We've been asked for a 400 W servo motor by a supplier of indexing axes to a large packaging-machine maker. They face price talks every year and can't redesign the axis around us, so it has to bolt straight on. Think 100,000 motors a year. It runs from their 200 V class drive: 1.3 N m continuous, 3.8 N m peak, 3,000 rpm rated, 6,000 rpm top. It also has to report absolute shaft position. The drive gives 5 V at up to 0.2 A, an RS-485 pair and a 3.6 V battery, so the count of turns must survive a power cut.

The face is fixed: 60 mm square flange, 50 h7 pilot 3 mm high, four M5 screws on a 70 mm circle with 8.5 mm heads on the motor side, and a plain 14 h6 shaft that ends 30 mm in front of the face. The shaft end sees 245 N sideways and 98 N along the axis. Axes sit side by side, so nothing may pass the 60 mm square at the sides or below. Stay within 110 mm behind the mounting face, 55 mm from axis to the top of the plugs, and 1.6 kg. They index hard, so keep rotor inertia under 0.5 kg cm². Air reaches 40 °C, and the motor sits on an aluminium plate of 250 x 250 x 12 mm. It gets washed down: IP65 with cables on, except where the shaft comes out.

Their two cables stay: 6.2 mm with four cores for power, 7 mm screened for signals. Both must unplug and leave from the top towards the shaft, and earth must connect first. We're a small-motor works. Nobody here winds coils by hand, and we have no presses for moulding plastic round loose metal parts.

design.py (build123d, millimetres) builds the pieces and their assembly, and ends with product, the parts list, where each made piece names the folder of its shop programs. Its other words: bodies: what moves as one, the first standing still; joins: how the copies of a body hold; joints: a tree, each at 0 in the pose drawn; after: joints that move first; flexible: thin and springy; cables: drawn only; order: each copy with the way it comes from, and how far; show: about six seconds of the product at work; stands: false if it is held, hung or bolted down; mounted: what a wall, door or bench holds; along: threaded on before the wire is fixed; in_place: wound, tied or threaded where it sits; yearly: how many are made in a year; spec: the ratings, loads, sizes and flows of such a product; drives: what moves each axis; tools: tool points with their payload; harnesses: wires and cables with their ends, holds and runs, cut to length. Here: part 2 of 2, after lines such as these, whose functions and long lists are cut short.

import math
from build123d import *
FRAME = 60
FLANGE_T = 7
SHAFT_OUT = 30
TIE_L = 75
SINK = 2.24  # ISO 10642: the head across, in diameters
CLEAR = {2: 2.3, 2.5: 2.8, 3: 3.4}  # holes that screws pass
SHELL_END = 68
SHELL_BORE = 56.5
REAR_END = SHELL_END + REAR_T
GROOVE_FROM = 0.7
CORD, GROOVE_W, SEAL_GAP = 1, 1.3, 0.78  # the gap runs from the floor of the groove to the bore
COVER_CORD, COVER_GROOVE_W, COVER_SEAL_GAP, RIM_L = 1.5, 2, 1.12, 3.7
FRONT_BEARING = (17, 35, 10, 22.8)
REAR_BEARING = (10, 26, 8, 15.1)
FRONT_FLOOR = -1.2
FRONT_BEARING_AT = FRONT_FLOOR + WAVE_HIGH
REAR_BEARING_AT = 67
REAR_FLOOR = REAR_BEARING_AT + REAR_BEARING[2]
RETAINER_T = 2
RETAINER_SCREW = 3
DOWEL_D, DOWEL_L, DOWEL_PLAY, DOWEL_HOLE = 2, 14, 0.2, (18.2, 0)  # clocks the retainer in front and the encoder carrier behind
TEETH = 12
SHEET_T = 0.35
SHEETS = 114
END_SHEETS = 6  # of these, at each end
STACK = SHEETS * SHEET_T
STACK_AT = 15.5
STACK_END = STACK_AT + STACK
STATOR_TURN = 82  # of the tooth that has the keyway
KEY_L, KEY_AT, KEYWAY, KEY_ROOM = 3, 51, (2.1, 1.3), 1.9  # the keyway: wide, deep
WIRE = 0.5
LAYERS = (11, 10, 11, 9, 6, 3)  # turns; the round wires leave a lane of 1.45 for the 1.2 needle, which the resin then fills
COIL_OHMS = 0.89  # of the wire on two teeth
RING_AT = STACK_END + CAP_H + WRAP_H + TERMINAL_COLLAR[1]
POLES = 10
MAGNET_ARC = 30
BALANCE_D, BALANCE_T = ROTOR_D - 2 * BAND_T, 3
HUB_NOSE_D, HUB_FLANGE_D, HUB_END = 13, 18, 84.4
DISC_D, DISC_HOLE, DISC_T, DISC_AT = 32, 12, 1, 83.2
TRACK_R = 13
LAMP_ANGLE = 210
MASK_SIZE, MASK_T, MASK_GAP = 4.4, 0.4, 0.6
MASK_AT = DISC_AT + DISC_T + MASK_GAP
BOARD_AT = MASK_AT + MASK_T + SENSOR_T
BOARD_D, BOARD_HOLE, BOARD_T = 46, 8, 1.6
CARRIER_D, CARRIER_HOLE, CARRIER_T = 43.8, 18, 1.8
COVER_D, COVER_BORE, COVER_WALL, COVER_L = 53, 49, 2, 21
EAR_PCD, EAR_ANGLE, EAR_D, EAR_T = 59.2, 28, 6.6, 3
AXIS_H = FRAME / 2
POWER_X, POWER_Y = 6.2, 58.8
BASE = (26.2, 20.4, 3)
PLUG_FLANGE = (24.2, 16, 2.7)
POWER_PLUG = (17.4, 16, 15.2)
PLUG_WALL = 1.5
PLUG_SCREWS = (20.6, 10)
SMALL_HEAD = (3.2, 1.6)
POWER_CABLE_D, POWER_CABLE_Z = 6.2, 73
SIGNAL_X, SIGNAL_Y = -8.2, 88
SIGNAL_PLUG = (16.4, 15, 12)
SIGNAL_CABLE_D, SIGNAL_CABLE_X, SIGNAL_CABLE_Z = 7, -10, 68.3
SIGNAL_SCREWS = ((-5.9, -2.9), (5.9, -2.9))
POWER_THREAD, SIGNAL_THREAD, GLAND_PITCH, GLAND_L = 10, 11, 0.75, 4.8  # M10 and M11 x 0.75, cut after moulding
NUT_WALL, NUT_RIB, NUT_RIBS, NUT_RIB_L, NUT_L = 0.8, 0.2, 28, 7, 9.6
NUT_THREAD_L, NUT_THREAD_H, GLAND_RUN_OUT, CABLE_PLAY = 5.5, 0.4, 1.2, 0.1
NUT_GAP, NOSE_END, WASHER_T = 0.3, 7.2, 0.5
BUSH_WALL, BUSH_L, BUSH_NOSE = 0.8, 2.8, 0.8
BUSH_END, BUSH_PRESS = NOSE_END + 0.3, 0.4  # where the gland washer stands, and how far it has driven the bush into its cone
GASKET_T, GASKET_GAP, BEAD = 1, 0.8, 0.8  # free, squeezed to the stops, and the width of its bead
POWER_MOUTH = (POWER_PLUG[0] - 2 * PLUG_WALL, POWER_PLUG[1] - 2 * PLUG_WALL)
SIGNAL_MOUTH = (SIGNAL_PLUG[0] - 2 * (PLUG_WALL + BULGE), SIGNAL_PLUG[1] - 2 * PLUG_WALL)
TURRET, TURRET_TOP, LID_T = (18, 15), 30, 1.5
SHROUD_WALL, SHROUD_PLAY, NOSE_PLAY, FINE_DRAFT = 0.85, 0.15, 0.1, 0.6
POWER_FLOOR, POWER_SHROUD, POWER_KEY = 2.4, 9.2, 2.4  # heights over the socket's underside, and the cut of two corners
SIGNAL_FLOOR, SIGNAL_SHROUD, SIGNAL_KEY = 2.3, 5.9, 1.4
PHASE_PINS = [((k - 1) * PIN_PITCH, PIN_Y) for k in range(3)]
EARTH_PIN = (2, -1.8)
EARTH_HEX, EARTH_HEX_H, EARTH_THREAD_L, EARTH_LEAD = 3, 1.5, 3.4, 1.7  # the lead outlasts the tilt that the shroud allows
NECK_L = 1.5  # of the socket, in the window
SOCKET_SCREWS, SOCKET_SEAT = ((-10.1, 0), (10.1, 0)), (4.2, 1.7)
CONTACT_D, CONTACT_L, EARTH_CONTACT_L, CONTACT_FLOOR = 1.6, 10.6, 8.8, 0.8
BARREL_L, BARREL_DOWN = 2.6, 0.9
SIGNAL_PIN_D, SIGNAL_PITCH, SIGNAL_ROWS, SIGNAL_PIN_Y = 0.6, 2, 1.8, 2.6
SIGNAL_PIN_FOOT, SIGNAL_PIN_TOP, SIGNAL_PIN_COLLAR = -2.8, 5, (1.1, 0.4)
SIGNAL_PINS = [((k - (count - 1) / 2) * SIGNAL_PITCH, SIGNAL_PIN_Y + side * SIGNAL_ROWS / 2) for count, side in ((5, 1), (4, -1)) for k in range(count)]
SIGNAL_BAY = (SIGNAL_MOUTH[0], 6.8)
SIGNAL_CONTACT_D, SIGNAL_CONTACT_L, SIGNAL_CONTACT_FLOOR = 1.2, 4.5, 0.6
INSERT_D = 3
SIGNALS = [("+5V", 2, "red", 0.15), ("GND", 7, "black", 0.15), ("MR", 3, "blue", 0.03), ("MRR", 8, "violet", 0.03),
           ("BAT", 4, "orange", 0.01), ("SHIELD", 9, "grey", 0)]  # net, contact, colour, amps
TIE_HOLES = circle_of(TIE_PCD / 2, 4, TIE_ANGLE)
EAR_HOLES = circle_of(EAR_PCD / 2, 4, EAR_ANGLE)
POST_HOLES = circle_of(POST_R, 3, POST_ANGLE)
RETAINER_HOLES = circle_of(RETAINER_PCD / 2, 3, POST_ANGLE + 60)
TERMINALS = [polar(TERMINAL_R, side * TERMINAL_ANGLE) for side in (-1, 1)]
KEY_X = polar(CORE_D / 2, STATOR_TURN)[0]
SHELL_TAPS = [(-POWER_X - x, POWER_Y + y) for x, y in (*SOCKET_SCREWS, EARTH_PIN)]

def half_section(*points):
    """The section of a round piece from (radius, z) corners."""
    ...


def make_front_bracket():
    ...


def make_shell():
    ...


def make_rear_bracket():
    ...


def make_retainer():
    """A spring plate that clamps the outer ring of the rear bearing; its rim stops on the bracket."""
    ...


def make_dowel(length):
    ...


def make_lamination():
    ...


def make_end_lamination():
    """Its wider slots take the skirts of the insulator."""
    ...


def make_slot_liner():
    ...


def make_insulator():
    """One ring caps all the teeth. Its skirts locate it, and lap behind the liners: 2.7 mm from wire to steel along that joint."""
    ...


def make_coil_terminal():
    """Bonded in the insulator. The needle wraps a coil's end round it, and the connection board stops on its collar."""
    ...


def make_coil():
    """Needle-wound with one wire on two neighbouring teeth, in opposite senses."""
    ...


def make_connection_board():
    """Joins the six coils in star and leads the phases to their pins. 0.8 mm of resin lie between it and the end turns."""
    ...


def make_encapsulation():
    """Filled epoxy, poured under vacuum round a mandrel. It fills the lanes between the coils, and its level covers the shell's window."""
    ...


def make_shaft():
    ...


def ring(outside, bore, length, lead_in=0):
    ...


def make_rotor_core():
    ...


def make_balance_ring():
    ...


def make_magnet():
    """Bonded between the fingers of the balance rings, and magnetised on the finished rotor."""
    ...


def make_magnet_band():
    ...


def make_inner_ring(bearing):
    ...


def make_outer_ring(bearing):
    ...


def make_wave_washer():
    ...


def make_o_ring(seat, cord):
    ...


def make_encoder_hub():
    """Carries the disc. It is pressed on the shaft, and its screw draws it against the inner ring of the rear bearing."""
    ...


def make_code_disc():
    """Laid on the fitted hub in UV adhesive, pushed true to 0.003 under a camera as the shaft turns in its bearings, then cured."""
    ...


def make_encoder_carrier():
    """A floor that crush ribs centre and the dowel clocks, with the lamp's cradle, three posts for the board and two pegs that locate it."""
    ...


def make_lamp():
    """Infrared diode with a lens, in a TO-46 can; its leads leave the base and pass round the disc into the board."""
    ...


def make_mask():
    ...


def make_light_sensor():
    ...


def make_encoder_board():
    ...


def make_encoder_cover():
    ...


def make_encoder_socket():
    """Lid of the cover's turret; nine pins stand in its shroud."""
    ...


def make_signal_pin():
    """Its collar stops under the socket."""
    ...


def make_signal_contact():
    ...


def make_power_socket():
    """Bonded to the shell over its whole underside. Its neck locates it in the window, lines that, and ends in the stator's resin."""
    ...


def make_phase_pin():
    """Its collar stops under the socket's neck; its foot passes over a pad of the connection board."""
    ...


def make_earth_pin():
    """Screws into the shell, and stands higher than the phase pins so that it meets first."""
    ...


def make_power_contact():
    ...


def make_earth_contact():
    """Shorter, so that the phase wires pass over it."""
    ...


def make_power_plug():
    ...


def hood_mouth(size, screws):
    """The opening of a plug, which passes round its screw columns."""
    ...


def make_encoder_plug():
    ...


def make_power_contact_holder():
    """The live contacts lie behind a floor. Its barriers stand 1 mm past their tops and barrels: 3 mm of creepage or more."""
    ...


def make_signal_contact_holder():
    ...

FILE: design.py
def gasket(mouth, boss, middle, screws=()):
    """A flat web round the socket's boss. Its bead runs under the plug's rim, and inside any screw that passes it."""
    with BuildPart() as part:
        with BuildSketch() as web:
            RectangleRounded(mouth[0] + 2 * BEAD, mouth[1] + 2 * PLUG_WALL - 0.2, 1.2)
            with Locations((0, middle)):
                RectangleRounded(boss[0] - 0.2, boss[1] - 0.2, 0.8, mode=Mode.SUBTRACT)
            for x, y in screws:
                with Locations((x + math.copysign(2, x), y)):
                    SlotCenterToCenter(4, CLEAR[2], mode=Mode.SUBTRACT)
        extrude(amount=GASKET_GAP)
        with BuildSketch(Plane.XY.offset(GASKET_GAP)):
            add(web.sketch)
            add(hood_mouth(mouth, screws), mode=Mode.SUBTRACT)
        extrude(amount=GASKET_T - GASKET_GAP)
    return part.part


def make_power_gasket():
    return gasket(POWER_MOUTH, POWER_MOUTH, 0)


def make_encoder_gasket():
    return gasket(SIGNAL_MOUTH, SIGNAL_BAY, SIGNAL_PIN_Y, SIGNAL_SCREWS)


def ribbed_nut(thread, cable, tapped=True):
    """It bears on the gland washer only, so that neither bush nor cable turns with it."""
    outside, core, outlet = thread / 2 + NUT_WALL, thread / 2 - NUT_THREAD_H, cable / 2 + 2 * CABLE_PLAY
    mouth, root = (thread / 2, thread / 2) if tapped else (core + 0.06, core)
    relief, shoulder = thread / 2 + 0.1, BUSH_END + WASHER_T - NUT_GAP
    with BuildPart() as nut:
        with BuildSketch():
            Circle(outside)
            with PolarLocations(outside + NUT_RIB, NUT_RIBS):
                Rectangle(1, 0.75, align=(Align.MAX, Align.CENTER))
        extrude(amount=NUT_RIB_L, taper=0.6)
        with BuildSketch(Plane.XY.offset(NUT_RIB_L)):
            RegularPolygon(outside - 0.3, 8, major_radius=False)
            Circle(outside - 0.1, mode=Mode.INTERSECT)
        extrude(amount=NUT_L - NUT_RIB_L, taper=3)
        revolve(half_section((0, 0), (relief, 0), (relief, GLAND_RUN_OUT), (mouth, GLAND_RUN_OUT + 0.3), (root, NUT_THREAD_L),
                             (core, NUT_THREAD_L + 0.1), (core - 0.02, shoulder), (outlet, shoulder), (outlet, NUT_L), (0, NUT_L)),
                Axis.Z, mode=Mode.SUBTRACT)
    return nut.part


def make_power_nut():
    return ribbed_nut(POWER_THREAD, POWER_CABLE_D)


def make_encoder_nut():
    return ribbed_nut(SIGNAL_THREAD, SIGNAL_CABLE_D)


def bush(cable):
    """It lies in the stub. The gland washer, at z = 0, drives it into the cone, and it closes on the cable."""
    bore, outside, tip = cable / 2 - 0.03, cable / 2 + BUSH_WALL, BUSH_L + BUSH_NOSE
    with BuildPart() as part:
        revolve(half_section((bore, 0), (outside, 0), (outside, BUSH_L), (bore + 0.25, tip), (bore, tip)), Axis.Z)
    return part.part


def make_power_bush():
    return bush(POWER_CABLE_D)


def make_encoder_bush():
    return bush(SIGNAL_CABLE_D)


def washer_sizes(thread, cable):
    return thread - 2 * NUT_THREAD_H - 0.3, cable + 4 * CABLE_PLAY


def make_power_gland_washer():
    return ring(*washer_sizes(POWER_THREAD, POWER_CABLE_D), WASHER_T)


def make_encoder_gland_washer():
    return ring(*washer_sizes(SIGNAL_THREAD, SIGNAL_CABLE_D), WASHER_T)


def make_insert():
    return ring(INSERT_D, 2, -3)


def make_cap_screw(d, length):
    with BuildPart() as screw:
        revolve(half_section((0, -length), (0.38 * d, -length), (d / 2, 0.12 * d - length), (d / 2, 0), (2.75, 0),
                             (2.75, d - 0.3), (2.5, d), (0, d)), Axis.Z)
        with BuildSketch(Plane.XY.offset(d)):
            RegularPolygon(1.25, 6, major_radius=False)
        extrude(amount=-0.55 * d, mode=Mode.SUBTRACT)
    return screw.part


def make_countersunk_screw(d, length):
    with BuildPart() as screw:
        revolve(half_section((0, -length), (0.4 * d, -length), (d / 2, 0.1 * d - length), (d / 2, -0.62 * d), (SINK * d / 2, 0), (0, 0)), Axis.Z)
        with BuildSketch():
            RegularPolygon(d / 3, 6, major_radius=False)
        extrude(amount=-0.44 * d, mode=Mode.SUBTRACT)
    return screw.part


def make_pan_screw(d, length, head, high):
    with BuildPart() as screw:
        revolve(half_section((0, -length), (0.38 * d, -length), (d / 2, 0.12 * d - length), (d / 2, 0), (head / 2, 0),
                             (head / 2, high), (0, high)), Axis.Z)
        fillet(screw.edges().group_by(Axis.Z)[-1], high / 2)
        with BuildSketch(Plane.XY.offset(high)):
            Rectangle(0.48 * head, 0.22 * d)
            Rectangle(0.22 * d, 0.48 * head)
        extrude(amount=-0.6 * high, mode=Mode.SUBTRACT)
    return screw.part


def along(z, degrees=0):
    """On the motor's axis, z behind the mounting face."""
    return AXIS * Pos(Z=z) * Rot(Z=degrees)


def copies(name, count, first=1):
    return [f"{name}-{k}" for k in range(first, first + count)]


def point(place, x=0, y=0, z=0):
    return [round(v, 2) for v in (place * Pos(x, y, z)).position]


AXIS = Plane((0, 0, AXIS_H), x_dir=(-1, 0, 0), z_dir=(0, 1, 0)).location
LINER_PLACES = [Pos(Z=STACK_AT + STACK / 2) * Rot(Z=STATOR_TURN + (k - 0.5) * 360 / TEETH) for k in range(TEETH)]
COIL_PLACES = LINER_PLACES[::2]
INSULATOR_PLACES = [Pos(Z=z) * Rot(Z=STATOR_TURN) * Rot(X=flip) for z, flip in ((STACK_AT, 180), (STACK_END, 0))]
TERMINAL_SPOTS = [tuple((place * Pos(terminal)).position)[:2] for place in COIL_PLACES for terminal in TERMINALS]
SHEET_PLACES = [along(STACK_AT + k * SHEET_T, STATOR_TURN) for k in range(SHEETS)]
POWER_SOCKET = Pos(POWER_X, POWER_Y, FRAME)
PHASE_PLACES = [POWER_SOCKET * Pos(x, y, -NECK_L) for x, y in PHASE_PINS]
EARTH_PLACE = POWER_SOCKET * Pos(EARTH_PIN) * Rot(Z=30)
POWER_SEAT = POWER_SOCKET * Pos(Z=BASE[2] + GASKET_GAP)
POWER_HOLDER = POWER_SOCKET * Pos(Z=POWER_FLOOR + NOSE_PLAY)
POWER_GLAND = Pos(0, -POWER_PLUG[1] / 2, POWER_CABLE_Z - POWER_SEAT.position.Z) * Rot(X=90)
SIGNAL_SOCKET = Pos(SIGNAL_X, SIGNAL_Y, AXIS_H + TURRET_TOP)
SIGNAL_SEAT = SIGNAL_SOCKET * Pos(Z=LID_T + GASKET_GAP)
SIGNAL_HOLDER = SIGNAL_SOCKET * Pos(Z=SIGNAL_FLOOR + NOSE_PLAY)
SIGNAL_GLAND = Pos(SIGNAL_CABLE_X - SIGNAL_X, -SIGNAL_PLUG[1] / 2, SIGNAL_CABLE_Z - SIGNAL_SEAT.position.Z) * Rot(X=90)
GLANDS = (POWER_SEAT * POWER_GLAND, SIGNAL_SEAT * SIGNAL_GLAND)
SEAL_AT = GROOVE_FROM + GROOVE_W / 2

if __name__ == "__main__":
    lamination, liner, insulator, coil, magnet = make_lamination(), make_slot_liner(), make_insulator(), make_coil(), make_magnet()
    balance_ring, phase_pin, signal_pin, brass_insert = make_balance_ring(), make_phase_pin(), make_signal_pin(), make_insert()
    power_contact, signal_contact, bracket_seal = make_power_contact(), make_signal_contact(), make_o_ring(SHELL_BORE, CORD)
    end_lamination, coil_terminal = make_end_lamination(), make_coil_terminal()
    tie_screw, retainer_screw = make_cap_screw(3, TIE_L), make_countersunk_screw(RETAINER_SCREW, 12)
    pan_screw, board_screw, socket_screw = make_pan_screw(3, 8, 5.6, 2.4), make_pan_screw(2.5, 16, 5, 2.1), make_pan_screw(2, 4, 4, 1.6)
    short_screw, long_screw = make_pan_screw(2, 6, *SMALL_HEAD), make_pan_screw(2, 18, *SMALL_HEAD)
    plug_screws = GridLocations(*PLUG_SCREWS, 2, 2).locations
    assembly = Compound(children=[
        along(0) * make_front_bracket(),  # Front bracket-1
        along(FLANGE_T) * make_shell(),  # Shell-1
        along(SHELL_END) * make_rear_bracket(),  # Rear bracket-1
        *[along(z) * bracket_seal for z in (FLANGE_T + SEAL_AT, SHELL_END - SEAL_AT)],  # Bracket O-ring
        *[along(REAR_END) * Pos(hole) * tie_screw for hole in TIE_HOLES],  # Tie screw
        Pos(-KEY_X, KEY_AT, FRAME - 0.1 - KEY_L) * make_dowel(KEY_L),  # Key pin-1
        *[place * lamination for place in SHEET_PLACES[END_SHEETS:-END_SHEETS]],  # Stator lamination
        *[place * end_lamination for place in SHEET_PLACES[:END_SHEETS] + SHEET_PLACES[-END_SHEETS:]],  # End lamination
        *[AXIS * place * liner for place in LINER_PLACES],  # Slot liner
        *[AXIS * place * insulator for place in INSULATOR_PLACES],  # Tooth insulator
        *[AXIS * place * coil for place in COIL_PLACES],  # Stator coil
        *[along(RING_AT) * Pos(spot) * coil_terminal for spot in TERMINAL_SPOTS],  # Coil terminal
        along(RING_AT) * make_connection_board(),  # Connection board-1
        along(0) * make_encapsulation(),  # Encapsulation-1
        along(0) * make_shaft(),  # Shaft-1
        along(STACK_AT) * make_rotor_core(),  # Rotor core-1
        *[along(z) * Rot(X=flip) * balance_ring for z, flip in ((STACK_AT - BALANCE_T, 0), (STACK_END + BALANCE_T, 180))],  # Balance ring
        *[along(STACK_AT, k * 360 / POLES - MAGNET_ARC / 2) * magnet for k in range(POLES)],  # Rotor magnet
        along(STACK_AT - BALANCE_T) * make_magnet_band(),  # Magnet band-1
        along(FRONT_BEARING_AT) * make_inner_ring(FRONT_BEARING),  # Front bearing inner ring-1
        along(FRONT_BEARING_AT) * make_outer_ring(FRONT_BEARING),  # Front bearing outer ring-1
        along(FRONT_FLOOR) * make_wave_washer(),  # Wave washer-1
        along(REAR_BEARING_AT) * make_inner_ring(REAR_BEARING),  # Rear bearing inner ring-1
        along(REAR_BEARING_AT) * make_outer_ring(REAR_BEARING),  # Rear bearing outer ring-1
        along(REAR_BEARING_AT - RETAINER_T) * make_retainer(),  # Bearing retainer-1
        *[along(REAR_END) * Pos(hole) * retainer_screw for hole in RETAINER_HOLES],  # Retainer screw
        along(REAR_BEARING_AT - RETAINER_T + 0.1) * Pos(DOWEL_HOLE) * make_dowel(DOWEL_L),  # Dowel-1
        along(REAR_FLOOR) * make_encoder_hub(),  # Encoder hub-1
        along(HUB_END) * pan_screw,  # Hub screw-1
        along(DISC_AT) * make_code_disc(),  # Code disc-1
        along(REAR_END) * make_encoder_carrier(),  # Encoder carrier-1
        along(REAR_END + CARRIER_T, LAMP_ANGLE) * Pos(TRACK_R, 0) * make_lamp(),  # Encoder LED-1
        along(MASK_AT, LAMP_ANGLE) * Pos(TRACK_R, 0) * make_mask(),  # Mask-1
        along(MASK_AT + MASK_T, LAMP_ANGLE) * Pos(TRACK_R, 0) * make_light_sensor(),  # Light sensor-1
        along(BOARD_AT) * make_encoder_board(),  # Encoder board-1
        *[along(BOARD_AT + BOARD_T) * Pos(hole) * board_screw for hole in POST_HOLES],  # Board screw
        along(REAR_END + GROOVE_FROM + COVER_GROOVE_W / 2) * make_o_ring(COVER_BORE, COVER_CORD),  # Cover O-ring-1
        along(REAR_END) * make_encoder_cover(),  # Encoder cover-1
        *[along(REAR_END + EAR_T) * Pos(hole) * pan_screw for hole in EAR_HOLES],  # Cover screw
        POWER_SOCKET * make_power_socket(),  # Power socket-1
        *[POWER_SOCKET * Pos(x, y, BASE[2] - SOCKET_SEAT[1]) * socket_screw for x, y in SOCKET_SCREWS],  # Socket screw
        *[place * phase_pin for place in PHASE_PLACES],  # Phase pin
        EARTH_PLACE * make_earth_pin(),  # Earth pin-1
        *[POWER_SOCKET * Pos(Z=BASE[2]) * place * brass_insert for place in plug_screws],  # Insert
        POWER_SOCKET * Pos(Z=BASE[2]) * make_power_gasket(),  # Power gasket-1
        POWER_SEAT * make_power_plug(),  # Power plug-1
        POWER_HOLDER * make_power_contact_holder(),  # Power contact holder-1
        *[POWER_HOLDER * Pos(x, y, CONTACT_FLOOR) * power_contact for x, y in PHASE_PINS],  # Power contact
        POWER_HOLDER * Pos(*EARTH_PIN, CONTACT_FLOOR) * make_earth_contact(),  # Earth contact-1
        *[POWER_SEAT * Pos(Z=PLUG_FLANGE[2]) * place * short_screw for place in plug_screws],  # Power plug screw
        GLANDS[0] * Pos(Z=BUSH_END) * Rot(X=180) * make_power_bush(),  # Power cable bush-1
        GLANDS[0] * Pos(Z=BUSH_END) * make_power_gland_washer(),  # Power gland washer-1
        SIGNAL_SOCKET * make_encoder_socket(),  # Encoder socket-1
        *[SIGNAL_SOCKET * Pos(pin) * signal_pin for pin in SIGNAL_PINS],  # Signal pin
        *[SIGNAL_SOCKET * Pos(hole) * brass_insert for hole in SIGNAL_SCREWS],  # Insert
        SIGNAL_SOCKET * Pos(Z=LID_T) * make_encoder_gasket(),  # Encoder gasket-1
        SIGNAL_SEAT * make_encoder_plug(),  # Encoder plug-1
        SIGNAL_HOLDER * make_signal_contact_holder(),  # Signal contact holder-1
        *[SIGNAL_HOLDER * Pos(x, y, SIGNAL_CONTACT_FLOOR) * signal_contact for x, y in SIGNAL_PINS],  # Signal contact
        *[SIGNAL_SEAT * Pos(x, y, SIGNAL_PLUG[2]) * long_screw for x, y in SIGNAL_SCREWS],  # Encoder plug screw
        GLANDS[1] * Pos(Z=BUSH_END) * Rot(X=180) * make_encoder_bush(),  # Encoder cable bush-1
        GLANDS[1] * Pos(Z=BUSH_END) * make_encoder_gland_washer(),  # Encoder gland washer-1
        GLANDS[0] * Pos(Z=NUT_GAP) * make_power_nut(),  # Power cable nut-1
        GLANDS[1] * Pos(Z=NUT_GAP) * make_encoder_nut(),  # Encoder cable nut-1
    ])

FRONT, REAR, UP, DOWN = [0, -1, 0], [0, 1, 0], [0, 0, 1], [0, 0, -1]
LAMINATIONS = copies("End lamination", END_SHEETS) + copies("Stator lamination", SHEETS - 2 * END_SHEETS) + copies("End lamination", END_SHEETS, END_SHEETS + 1)
COILS, COIL_TERMINALS, MAGNETS = copies("Stator coil", TEETH // 2), copies("Coil terminal", TEETH), copies("Rotor magnet", POLES)
POWER_CONTACTS = [*copies("Power contact", 3), "Earth contact-1"]
PBT = {"material": "PBT-GF30 V0", "finish": "#1b1c1e plastic"}
NBR = {"material": "rubber NBR", "finish": "black rubber"}
BRONZE = {"material": "phosphor bronze", "finish": "silver"}
STAINLESS = {"material": "stainless steel 304", "finish": "stainless steel"}
BLACK_PAINT = "#26282b paint"
CORES = {"U": ("red", 2.7), "V": ("white", 2.7), "W": ("black", 2.7), "PE": ("green-yellow", 0)}
BARRELS = [POWER_HOLDER * Pos(x, y - BARREL_L, CONTACT_FLOOR + length - BARREL_DOWN)
           for (x, y), length in zip([*PHASE_PINS, EARTH_PIN], [CONTACT_L] * 3 + [EARTH_CONTACT_L])]


def gland_thread(gland, d):
    return [{"male": True, "d": d, "pitch": GLAND_PITCH, "from": point(gland, z=GLAND_RUN_OUT), "to": point(gland, z=GLAND_L)}]


def nut_thread(d):
    return [{"male": False, "d": d, "pitch": GLAND_PITCH, "from": [0, 0, GLAND_RUN_OUT + 0.15], "to": [0, 0, NUT_THREAD_L]}]


def small_screw(length):
    return {"bought": f"cross-recess pan head screw M2x{length}, small head", "material": "steel", "finish": "nickel",
            "threads": [{"male": True, "d": 2, "pitch": 0.4, "from": [0, 0, 0], "to": [0, 0, -length]}]}


def signal_end(on, place, out):
    pins = {str(contact): point(place, *SIGNAL_PINS[contact - 1]) for _, contact, _, _ in SIGNALS}
    return {"on": on, "by": "solder", "at": point(place, 0, SIGNAL_PIN_Y), "out": out, "pins": pins}


def jacket_end(plug, seal, at):
    """The jacket ends inside the plug's stub; the bush is slid over it."""
    return {"by": "strip", "on": plug, "drawn": seal, "fitted_in_place": True, "at": at, "along": REAR, "row": [1, 0, 0]}


def put(names, way, travel):
    return {"put": [names] if isinstance(names, str) else names, "from": way, "travel": travel}


product = {
    "name": "AC servo motor, 60 mm flange, 400 W",
    "yearly": 100000,
    "pieces": {
        "Front bracket": {"folder": "front_bracket", "material": "aluminium A380", "finish": "aluminium"},
        "Shell": {"folder": "shell", "material": "aluminium 6063-T6", "finish": BLACK_PAINT,
                  "threads": [{"male": False, "d": 2, "pitch": 0.4, "from": [x, FRAME / 2, z - FLANGE_T],
                               "to": [x, math.sqrt(SHELL_BORE ** 2 / 4 - x * x), z - FLANGE_T]} for x, z in SHELL_TAPS]},
        "Rear bracket": {"folder": "rear_bracket", "material": "aluminium A380", "finish": BLACK_PAINT},
        "Bracket O-ring": {"bought": "ORING 54.5x1", **NBR},
        "Tie screw": {"bought": f"ISO4762 M3x{TIE_L}", "finish": "zinc steel"},
        "Stator lamination": {"folder": "lamination", "material": "electrical steel M270-35A", "finish": "steel"},
        "End lamination": {"folder": "end_lamination", "material": "electrical steel M270-35A", "finish": "steel"},
        "Key pin": {"bought": f"dowel pin {DOWEL_D} m6 x {KEY_L}", "material": "steel", "finish": "bright steel"},
        "Slot liner": {"bought": "creased polyester slot liner film 0.25 x 27 x 40.7, class 130", "material": "PET", "finish": "#f0eee6 plastic", "grams": 0.38},
        "Tooth insulator": {"folder": "insulator", "material": "PBT-GF30 V0", "finish": "#e8e2cf plastic"},
        "Coil terminal": {"folder": "coil_terminal", "material": "brass C260", "finish": "tin"},
        "Stator coil": {"bought": f"enamelled copper winding wire {WIRE}, grade 2, 10.1 m for 2 x {sum(LAYERS)} turns, {COIL_OHMS} ohm", "material": "copper wire",
                        "finish": "copper", "grams": 18.2},
        "Connection board": {"folder": "connection_board", "material": "FR4", "finish": "green"},
        "Encapsulation": {"bought": "heat-conducting epoxy potting resin, class 155", "material": "epoxy resin", "finish": "#2b2724 plastic", "grams": 36.4},
        "Shaft": {"folder": "shaft", "material": "steel C45", "finish": "steel"},
        "Rotor core": {"folder": "rotor_core", "material": "steel C45", "finish": "steel"},
        "Balance ring": {"folder": "balance_ring", "material": "aluminium A380", "finish": "aluminium"},
        "Rotor magnet": {"bought": "neodymium arc magnet N42SH, 3 x 30 deg x 39.9", "material": "neodymium", "finish": "nickel", "grams": 7.2},
        "Magnet band": {"bought": "aramid webbing tape, wet with epoxy", "material": "aramid fabric", "finish": "#c9a63c plastic", "grams": 2},
        # both bearings are sealed and greased for life, with C3 clearance for their k5 journals
        "Front bearing inner ring": {"bought": "BEARING 6003"},
        "Front bearing outer ring": {"bought": "BEARING 6003"},
        "Wave washer": {"bought": "wave spring washer 34.6 x 29 x 0.4, 3 high, 60 N at 1.7", "material": "spring steel",
                        "finish": "bright steel", "grams": 0.9, "flexible": True},
        "Rear bearing inner ring": {"bought": "BEARING 6000"},
        "Rear bearing outer ring": {"bought": "BEARING 6000"},
        "Bearing retainer": {"folder": "retainer", "material": "steel C45", "finish": "zinc steel"},
        "Retainer screw": {"bought": f"ISO10642 M{RETAINER_SCREW}x12"},
        "Dowel": {"bought": f"ISO2338 {DOWEL_D}x{DOWEL_L}"},
        "Encoder hub": {"folder": "encoder_hub", "material": "aluminium 6061-T6", "finish": "aluminium"},
        "Hub screw": {"bought": "ISO7045 M3x8"},
        "Code disc": {"bought": "chrome-on-glass code disc 32 x 12 x 1, three nonius tracks", "material": "glass", "finish": "clear", "grams": 1.7},
        "Encoder carrier": {"folder": "encoder_carrier", "material": "PPS-GF40", "finish": "#3a332c plastic"},
        "Encoder LED": {"bought": "collimated infrared LED 850 nm, 20 mA, TO-46, formed leads", "material": "steel", "finish": "nickel", "grams": 0.3},
        "Mask": {"bought": "chrome-on-glass reticle 4.4 x 4.4 x 0.4", "material": "glass", "finish": "clear", "grams": 0.02},
        "Light sensor": {"bought": "photodiode array with amplifiers and buffered outputs for three nonius tracks, 5 x 5, 3.3 V, 125 C", "material": "epoxy", "finish": "black plastic", "grams": 0.1},
        "Encoder board": {"folder": "encoder_board", "material": "FR4", "finish": "green"},
        "Board screw": {"bought": "ISO7045 M2.5x16"},
        "Cover O-ring": {"bought": "ORING 46x1.5", **NBR},
        "Encoder cover": {"folder": "encoder_cover", **PBT},
        "Cover screw": {"bought": "ISO7045 M3x8"},
        "Power socket": {"folder": "power_socket", **PBT},
        "Socket screw": {"bought": "ISO7045 M2x4"},
        "Phase pin": {"folder": "phase_pin", "material": "brass C260", "finish": "silver"},
        "Earth pin": {"folder": "earth_pin", "material": "brass C260", "finish": "silver",
                      "threads": [{"male": True, "d": 2, "pitch": 0.4, "from": [0, 0, 0], "to": [0, 0, -EARTH_THREAD_L]}]},
        "Insert": {"bought": "INSERT M2x3"},
        "Power gasket": {"folder": "power_gasket", **NBR},
        "Power plug": {"folder": "power_plug", **PBT, "threads": gland_thread(POWER_GLAND, POWER_THREAD)},
        "Power contact holder": {"folder": "power_contact_holder", **PBT},
        "Power contact": {"bought": "barbed angled solder socket contact for 1 mm pins, long, 250 V 7 A", **BRONZE, "grams": 0.15},
        "Earth contact": {"bought": "barbed angled solder socket contact for 1 mm pins, short, 250 V 7 A", **BRONZE, "grams": 0.12},
        "Power plug screw": small_screw(6),
        "Power cable bush": {"folder": "power_bush", **NBR},
        "Encoder socket": {"folder": "encoder_socket", **PBT},
        "Signal pin": {"folder": "signal_pin", "material": "brass C260", "finish": "gold"},
        "Encoder gasket": {"folder": "encoder_gasket", **NBR},
        "Encoder plug": {"folder": "encoder_plug", **PBT, "threads": gland_thread(SIGNAL_GLAND, SIGNAL_THREAD)},
        "Signal contact holder": {"folder": "signal_contact_holder", **PBT},
        "Signal contact": {"bought": "barbed solder socket contact for 0.6 mm pins, 2 A", "material": "phosphor bronze", "finish": "gold", "grams": 0.03},
        "Encoder plug screw": small_screw(18),
        "Encoder cable bush": {"folder": "encoder_bush", **NBR},
        "Power gland washer": {"folder": "power_gland_washer", **STAINLESS},
        "Encoder gland washer": {"folder": "encoder_gland_washer", **STAINLESS},
        "Power cable nut": {"folder": "power_nut", **PBT, "threads": nut_thread(POWER_THREAD)},
        "Encoder cable nut": {"folder": "encoder_nut", **PBT, "threads": nut_thread(SIGNAL_THREAD)},
    },
    "bodies": {
        "stator": ["Front bracket-1"],
        "rotor": ["Shaft-1", "Rotor core-1", *copies("Balance ring", 2), *MAGNETS, "Magnet band-1", "Front bearing inner ring-1",
                  "Rear bearing inner ring-1", "Encoder hub-1", "Hub screw-1", "Code disc-1"],
    },
    "joins": [
        *[[a, b, "weld"] for a, b in zip(LAMINATIONS, LAMINATIONS[1:])],  # laser seams in the four notches
        *[[sheet, "Shell-1", "press"] for sheet in LAMINATIONS],  # the shell is shrunk on at 140 C, over a film of epoxy
        ["Key pin-1", "Shell-1", "press"],
        ["Dowel-1", "Rear bracket-1", "press"],
        ["Tooth insulator-1", LAMINATIONS[0], "glue"],
        ["Tooth insulator-2", LAMINATIONS[-1], "glue"],
        *[[pin, "Tooth insulator-2", "glue"] for pin in COIL_TERMINALS],
        *[[pin, other, "solder"] for k, pin in enumerate(COIL_TERMINALS) for other in (COILS[k // 2], "Connection board-1")],
        *[[pin, "Connection board-1", "solder"] for pin in copies("Phase pin", 3)],
        *[[pin, "Power socket-1", "glue"] for pin in copies("Phase pin", 3)],
        ["Power socket-1", "Shell-1", "glue"],  # toughened epoxy on a land that is masked from the paint; it seals the window and every hole
        *[[name, "Shell-1", "glue"] for name in copies("Socket screw", 2)],
        *[["Encapsulation-1", name, "glue"] for name in ("Shell-1", "Power socket-1")],
        ["Encoder hub-1", "Shaft-1", "press"],
        *[[name, "Shaft-1", "press"] for name in ("Rotor core-1", *copies("Balance ring", 2), "Front bearing inner ring-1", "Rear bearing inner ring-1")],
        *[[name, other, "glue"] for name in MAGNETS + copies("Balance ring", 2) for other in ("Rotor core-1", "Magnet band-1")],
        ["Code disc-1", "Encoder hub-1", "glue"],
        ["Encoder LED-1", "Encoder carrier-1", "glue"],
        ["Encoder LED-1", "Encoder board-1", "solder"],
        ["Light sensor-1", "Encoder board-1", "solder"],
        ["Mask-1", "Light sensor-1", "glue"],
        ["Encoder socket-1", "Encoder cover-1", "glue"],
        *[[pin, "Encoder socket-1", "glue"] for pin in copies("Signal pin", 9)],
        # the inserts are knurled and melted in
        *[[name, "Power socket-1", "press"] for name in copies("Insert", 4)],
        *[[name, "Encoder cover-1", "press"] for name in copies("Insert", 2, 5)],
        *[[name, "Power contact holder-1", "press"] for name in POWER_CONTACTS],
        *[[name, "Signal contact holder-1", "press"] for name in copies("Signal contact", 9)],
        ["Power contact holder-1", "Power plug-1", "glue"],
        ["Signal contact holder-1", "Encoder plug-1", "glue"],
        # thread locker of medium strength, which a key still undoes
        ["Hub screw-1", "Shaft-1", "glue"],
        *[[name, "Front bracket-1", "glue"] for name in copies("Tie screw", 4)],
        *[[name, "Bearing retainer-1", "glue"] for name in copies("Retainer screw", 3)],
        *[[name, "Rear bracket-1", "glue"] for name in copies("Board screw", 3) + copies("Cover screw", 4)],
    ],
    "joints": [{"name": "shaft", "type": "hinge", "on": "stator", "moves": "rotor", "at": [0, 0, AXIS_H], "axis": FRONT}],

    "drives": [{"joint": "shaft", "by": ["Stator coil-1", "Rotor magnet-1"], "rated": 1.3, "peak": 3.8, "speed": 36000, "brake": False}],
    "tools": [{"on": "Shaft-1", "at": [0, -SHAFT_OUT, AXIS_H], "payload_kg": 25}],  # the radial load of 245 N
    "stands": False, "mounted": ["Front bracket-1"],
    "order": [
        {"group": "wound core", "steps": [
            {"put": LAMINATIONS[:1]},
            *[put(sheet, REAR, 5) for sheet in LAMINATIONS[1:]],
            put("Tooth insulator-1", FRONT, 5),
            put("Tooth insulator-2", REAR, 5),
            put(copies("Slot liner", TEETH), REAR, 48),
            put(COIL_TERMINALS, REAR, 5),
            *[{"put": [name], "in_place": "wound"} for name in COILS],
            put("Connection board-1", REAR, 5)]},
        {"put": ["Shell-1"]},
        put("Key pin-1", UP, 5),
        put("@wound core", FRONT, 60),
        put("Earth pin-1", UP, 5),
        {"group": "power socket", "steps": [
            {"put": ["Power socket-1"]}, put(copies("Insert", 4), UP, 6), put(copies("Phase pin", 3), DOWN, 10)]},
        put("@power socket", UP, 16),
        put(copies("Socket screw", 2), UP, 12),
        {"put": ["Encapsulation-1"], "in_place": "poured"},
        {"group": "front bracket", "steps": [
            {"put": ["Front bracket-1"]}, put("Bracket O-ring-1", REAR, 5), put("Wave washer-1", REAR, 15)]},
        put("@front bracket", FRONT, 10),
        {"group": "rear bracket", "steps": [
            {"put": ["Rear bracket-1"]},
            put("Dowel-1", REAR, 16),
            put(["Rear bearing inner ring-1", "Rear bearing outer ring-1"], FRONT, 12),
            put("Bearing retainer-1", FRONT, 5),
            put(copies("Retainer screw", 3), REAR, 20),
            put("Bracket O-ring-2", FRONT, 5),
            put("Cover O-ring-1", REAR, 5)]},
        {"group": "rotor", "steps": [
            {"put": ["Shaft-1"]},
            put("Balance ring-1", REAR, 75),  # warmed, so that it drops over its seat
            put("Rotor core-1", REAR, 70),
            put(MAGNETS, REAR, 70),
            put("Balance ring-2", REAR, 32),
            {"put": ["Magnet band-1"], "in_place": "wound"},
            put(["Front bearing inner ring-1", "Front bearing outer ring-1"], FRONT, 45),
            put("@rear bracket", REAR, 20)]},  # pressed by the bearing's inner ring, through the hub's passage
        put("@rotor", REAR, 105),
        put(copies("Tie screw", 4), REAR, 85),
        put("Encoder carrier-1", REAR, 12),
        put("Encoder LED-1", REAR, 10),
        put("Encoder hub-1", REAR, 15),
        put("Hub screw-1", REAR, 15),
        put("Code disc-1", REAR, 10),
        {"group": "board", "steps": [{"put": ["Encoder board-1"]}, put("Light sensor-1", FRONT, 5), put("Mask-1", FRONT, 5)]},
        put("@board", REAR, 10),
        put(copies("Board screw", 3), REAR, 22),
        {"group": "encoder socket", "steps": [{"put": ["Encoder socket-1"]}, put(copies("Signal pin", 9), DOWN, 8)]},
        {"group": "cover", "steps": [{"put": ["Encoder cover-1"]}, put(copies("Insert", 2, 5), UP, 5), put("@encoder socket", UP, 6)]},
        put("@cover", REAR, 20),
        put(copies("Cover screw", 4), REAR, 30),
        put(["Power gasket-1", "Encoder gasket-1"], UP, 10),
        {"group": "power contacts", "steps": [{"put": ["Power contact holder-1"]}, put(POWER_CONTACTS, UP, 14)]},
        {"group": "power plug", "steps": [
            {"put": ["Power plug-1"]}, put("@power contacts", DOWN, 12), put("Power cable bush-1", FRONT, 5),
            put("Power gland washer-1", FRONT, 5), put("Power cable nut-1", FRONT, 12)]},
        put("@power plug", UP, 10),
        put(copies("Power plug screw", 4), UP, 20),
        {"group": "signal contacts", "steps": [{"put": ["Signal contact holder-1"]}, put(copies("Signal contact", 9), UP, 6)]},
        {"group": "encoder plug", "steps": [
            {"put": ["Encoder plug-1"]}, put("@signal contacts", DOWN, 8), put("Encoder cable bush-1", FRONT, 5),
            put("Encoder gland washer-1", FRONT, 5), put("Encoder cable nut-1", FRONT, 12)]},
        put("@encoder plug", UP, 16),
        put(copies("Encoder plug screw", 2), UP, 20),
    ],
    # Supply. Both rails come from the servo drive, which is left out; it has the fuses and the overload trip, and its torque-off input cuts the phases.
    #   U, V, W: 200 V, 2.7 A rated and 8.3 A peak, by the power cable and the phase pins to the connection board and the coils.
    #   PE: by the power cable and the earth pin to the shell.
    #   +5V, 0.15 A, and the 3.6 V battery: by the encoder cable and the encoder lead to J1 of the encoder board,
    #   which feeds lamp and sensor and answers on the RS-485 pair MR, MRR.
    "harnesses": [
        # the lead is soldered and sleeved on the loose socket; its plug passes the turret, and it is glued to the cover before that goes on
        {"name": "Encoder lead", "after": "Signal pin-9",
         "ends": {"board": {"board": "Encoder board-1", "ref": "J1", "after": "@cover"},
                  "socket": signal_end("Encoder socket-1", SIGNAL_SOCKET * Pos(Z=SIGNAL_PIN_FOOT), DOWN)},
         "holds": {"dab": {"by": "glue", "on": "Encoder cover-1", "at": [-11, REAR_END + COVER_L - COVER_WALL - 1.2, 36], "along": DOWN,
                           "after": "@encoder socket"}},
         "runs": [["socket", 22, "dab", 55, [-10, 94, 20], [0, 93, 13], [9, 92, 19], "board"]],
         "wires": [[net, f"board.{pin}", f"socket.{contact}", f"AWG30 PTFE {colour}", amps]
                   for pin, (net, contact, colour, amps) in enumerate(SIGNALS, 1)]},
        # each cable is threaded through nut, bush and hood and soldered before its holder goes in; its metres to the drive are cut short
        {"name": "Power cable", "after": "@power plug",
         "ends": {"plug": {"on": "Power contact-2", "by": "solder", "at": point(BARRELS[1]), "out": FRONT,
                           "pins": {net: point(barrel) for net, barrel in zip(CORES, BARRELS)}},
                  "jacket": jacket_end("Power plug-1", "Power cable bush-1", point(GLANDS[0], z=3)),
                  "drive": {"by": "open", "at": [-9.2, 1, 120], "out": [0.1, 0.2, -1]}},
         "holds": {"gland": {"by": "Power cable bush-1", "at": point(GLANDS[0], z=BUSH_END - BUSH_L / 2), "along": FRONT}},
         "runs": [["plug", 8.6, "jacket", 3, "gland", 75, [2, 25, 77.5], [-2.4, 15, 87], [-5, 9.5, 96], "drive"]],
         "wires": [[net, f"plug.{net}", f"jacket.{net}", f"AWG20 PTFE 600 V {colour}", amps] for net, (colour, amps) in CORES.items()],
         "cables": [{"kind": "4x0.5 oil-resistant cable", "d": POWER_CABLE_D, "from": "jacket", "to": "drive",
                     "cores": [[net, net, net, colour, amps] for net, (colour, amps) in CORES.items()]}]},
        {"name": "Encoder cable", "after": "@encoder plug",
         "ends": {"plug": signal_end("Signal contact-3", SIGNAL_HOLDER * Pos(Z=SIGNAL_CONTACT_FLOOR + SIGNAL_CONTACT_L), UP),
                  "jacket": jacket_end("Encoder plug-1", "Encoder cable bush-1", point(GLANDS[1], z=1)),
                  "drive": {"by": "open", "at": [-16.9, 5, 120], "out": [0.08, 0.15, -1]}},
         "holds": {"gland": {"by": "Encoder cable bush-1", "at": point(GLANDS[1], z=BUSH_END - BUSH_L / 2), "along": FRONT}},
         "runs": [["plug", 15, "jacket", 5, "gland", 99, [-11, 50, 70], [-12.7, 31, 78.5], [-14.3, 15.5, 95], "drive"]],
         "wires": [[net, f"plug.{contact}", f"jacket.{contact}", f"AWG28 PTFE {colour}", amps] for net, contact, colour, amps in SIGNALS],
         "cables": [{"kind": "6x0.08 screened twisted-pair cable", "d": SIGNAL_CABLE_D, "from": "jacket", "to": "drive",
                     "cores": [[net, str(contact), str(contact), colour, amps] for net, contact, colour, amps in SIGNALS]}]},
    ],
    "show": [{"move": {"shaft": 90}, "seconds": 0.8}, {"move": {"shaft": 180}, "seconds": 0.8}, {"move": {"shaft": -180}, "seconds": 1.4},
             {"move": {"shaft": 1080}, "seconds": 3, "steady": True}],
    # IP65 holds with both plugs on, and not at the shaft's gap; the 200 V are the drive's, which limits the current
    "spec": {"grams": 1400, "size": [FRAME, SHAFT_OUT + REAR_END + COVER_L, 79], "volts": 200, "watts": 400, "ip": 65,
             "mates": [["Front bracket-1", "PCD 70"]],
             "loads": [{"on": "Shaft-1", "newtons": 245, "way": DOWN, "at": [0, -SHAFT_OUT, AXIS_H]},
                       {"on": "Shaft-1", "newtons": 98, "way": REAR, "at": [0, -SHAFT_OUT, AXIS_H]},
                       {"joint": "shaft", "newton_metres": 3.8}]},
}
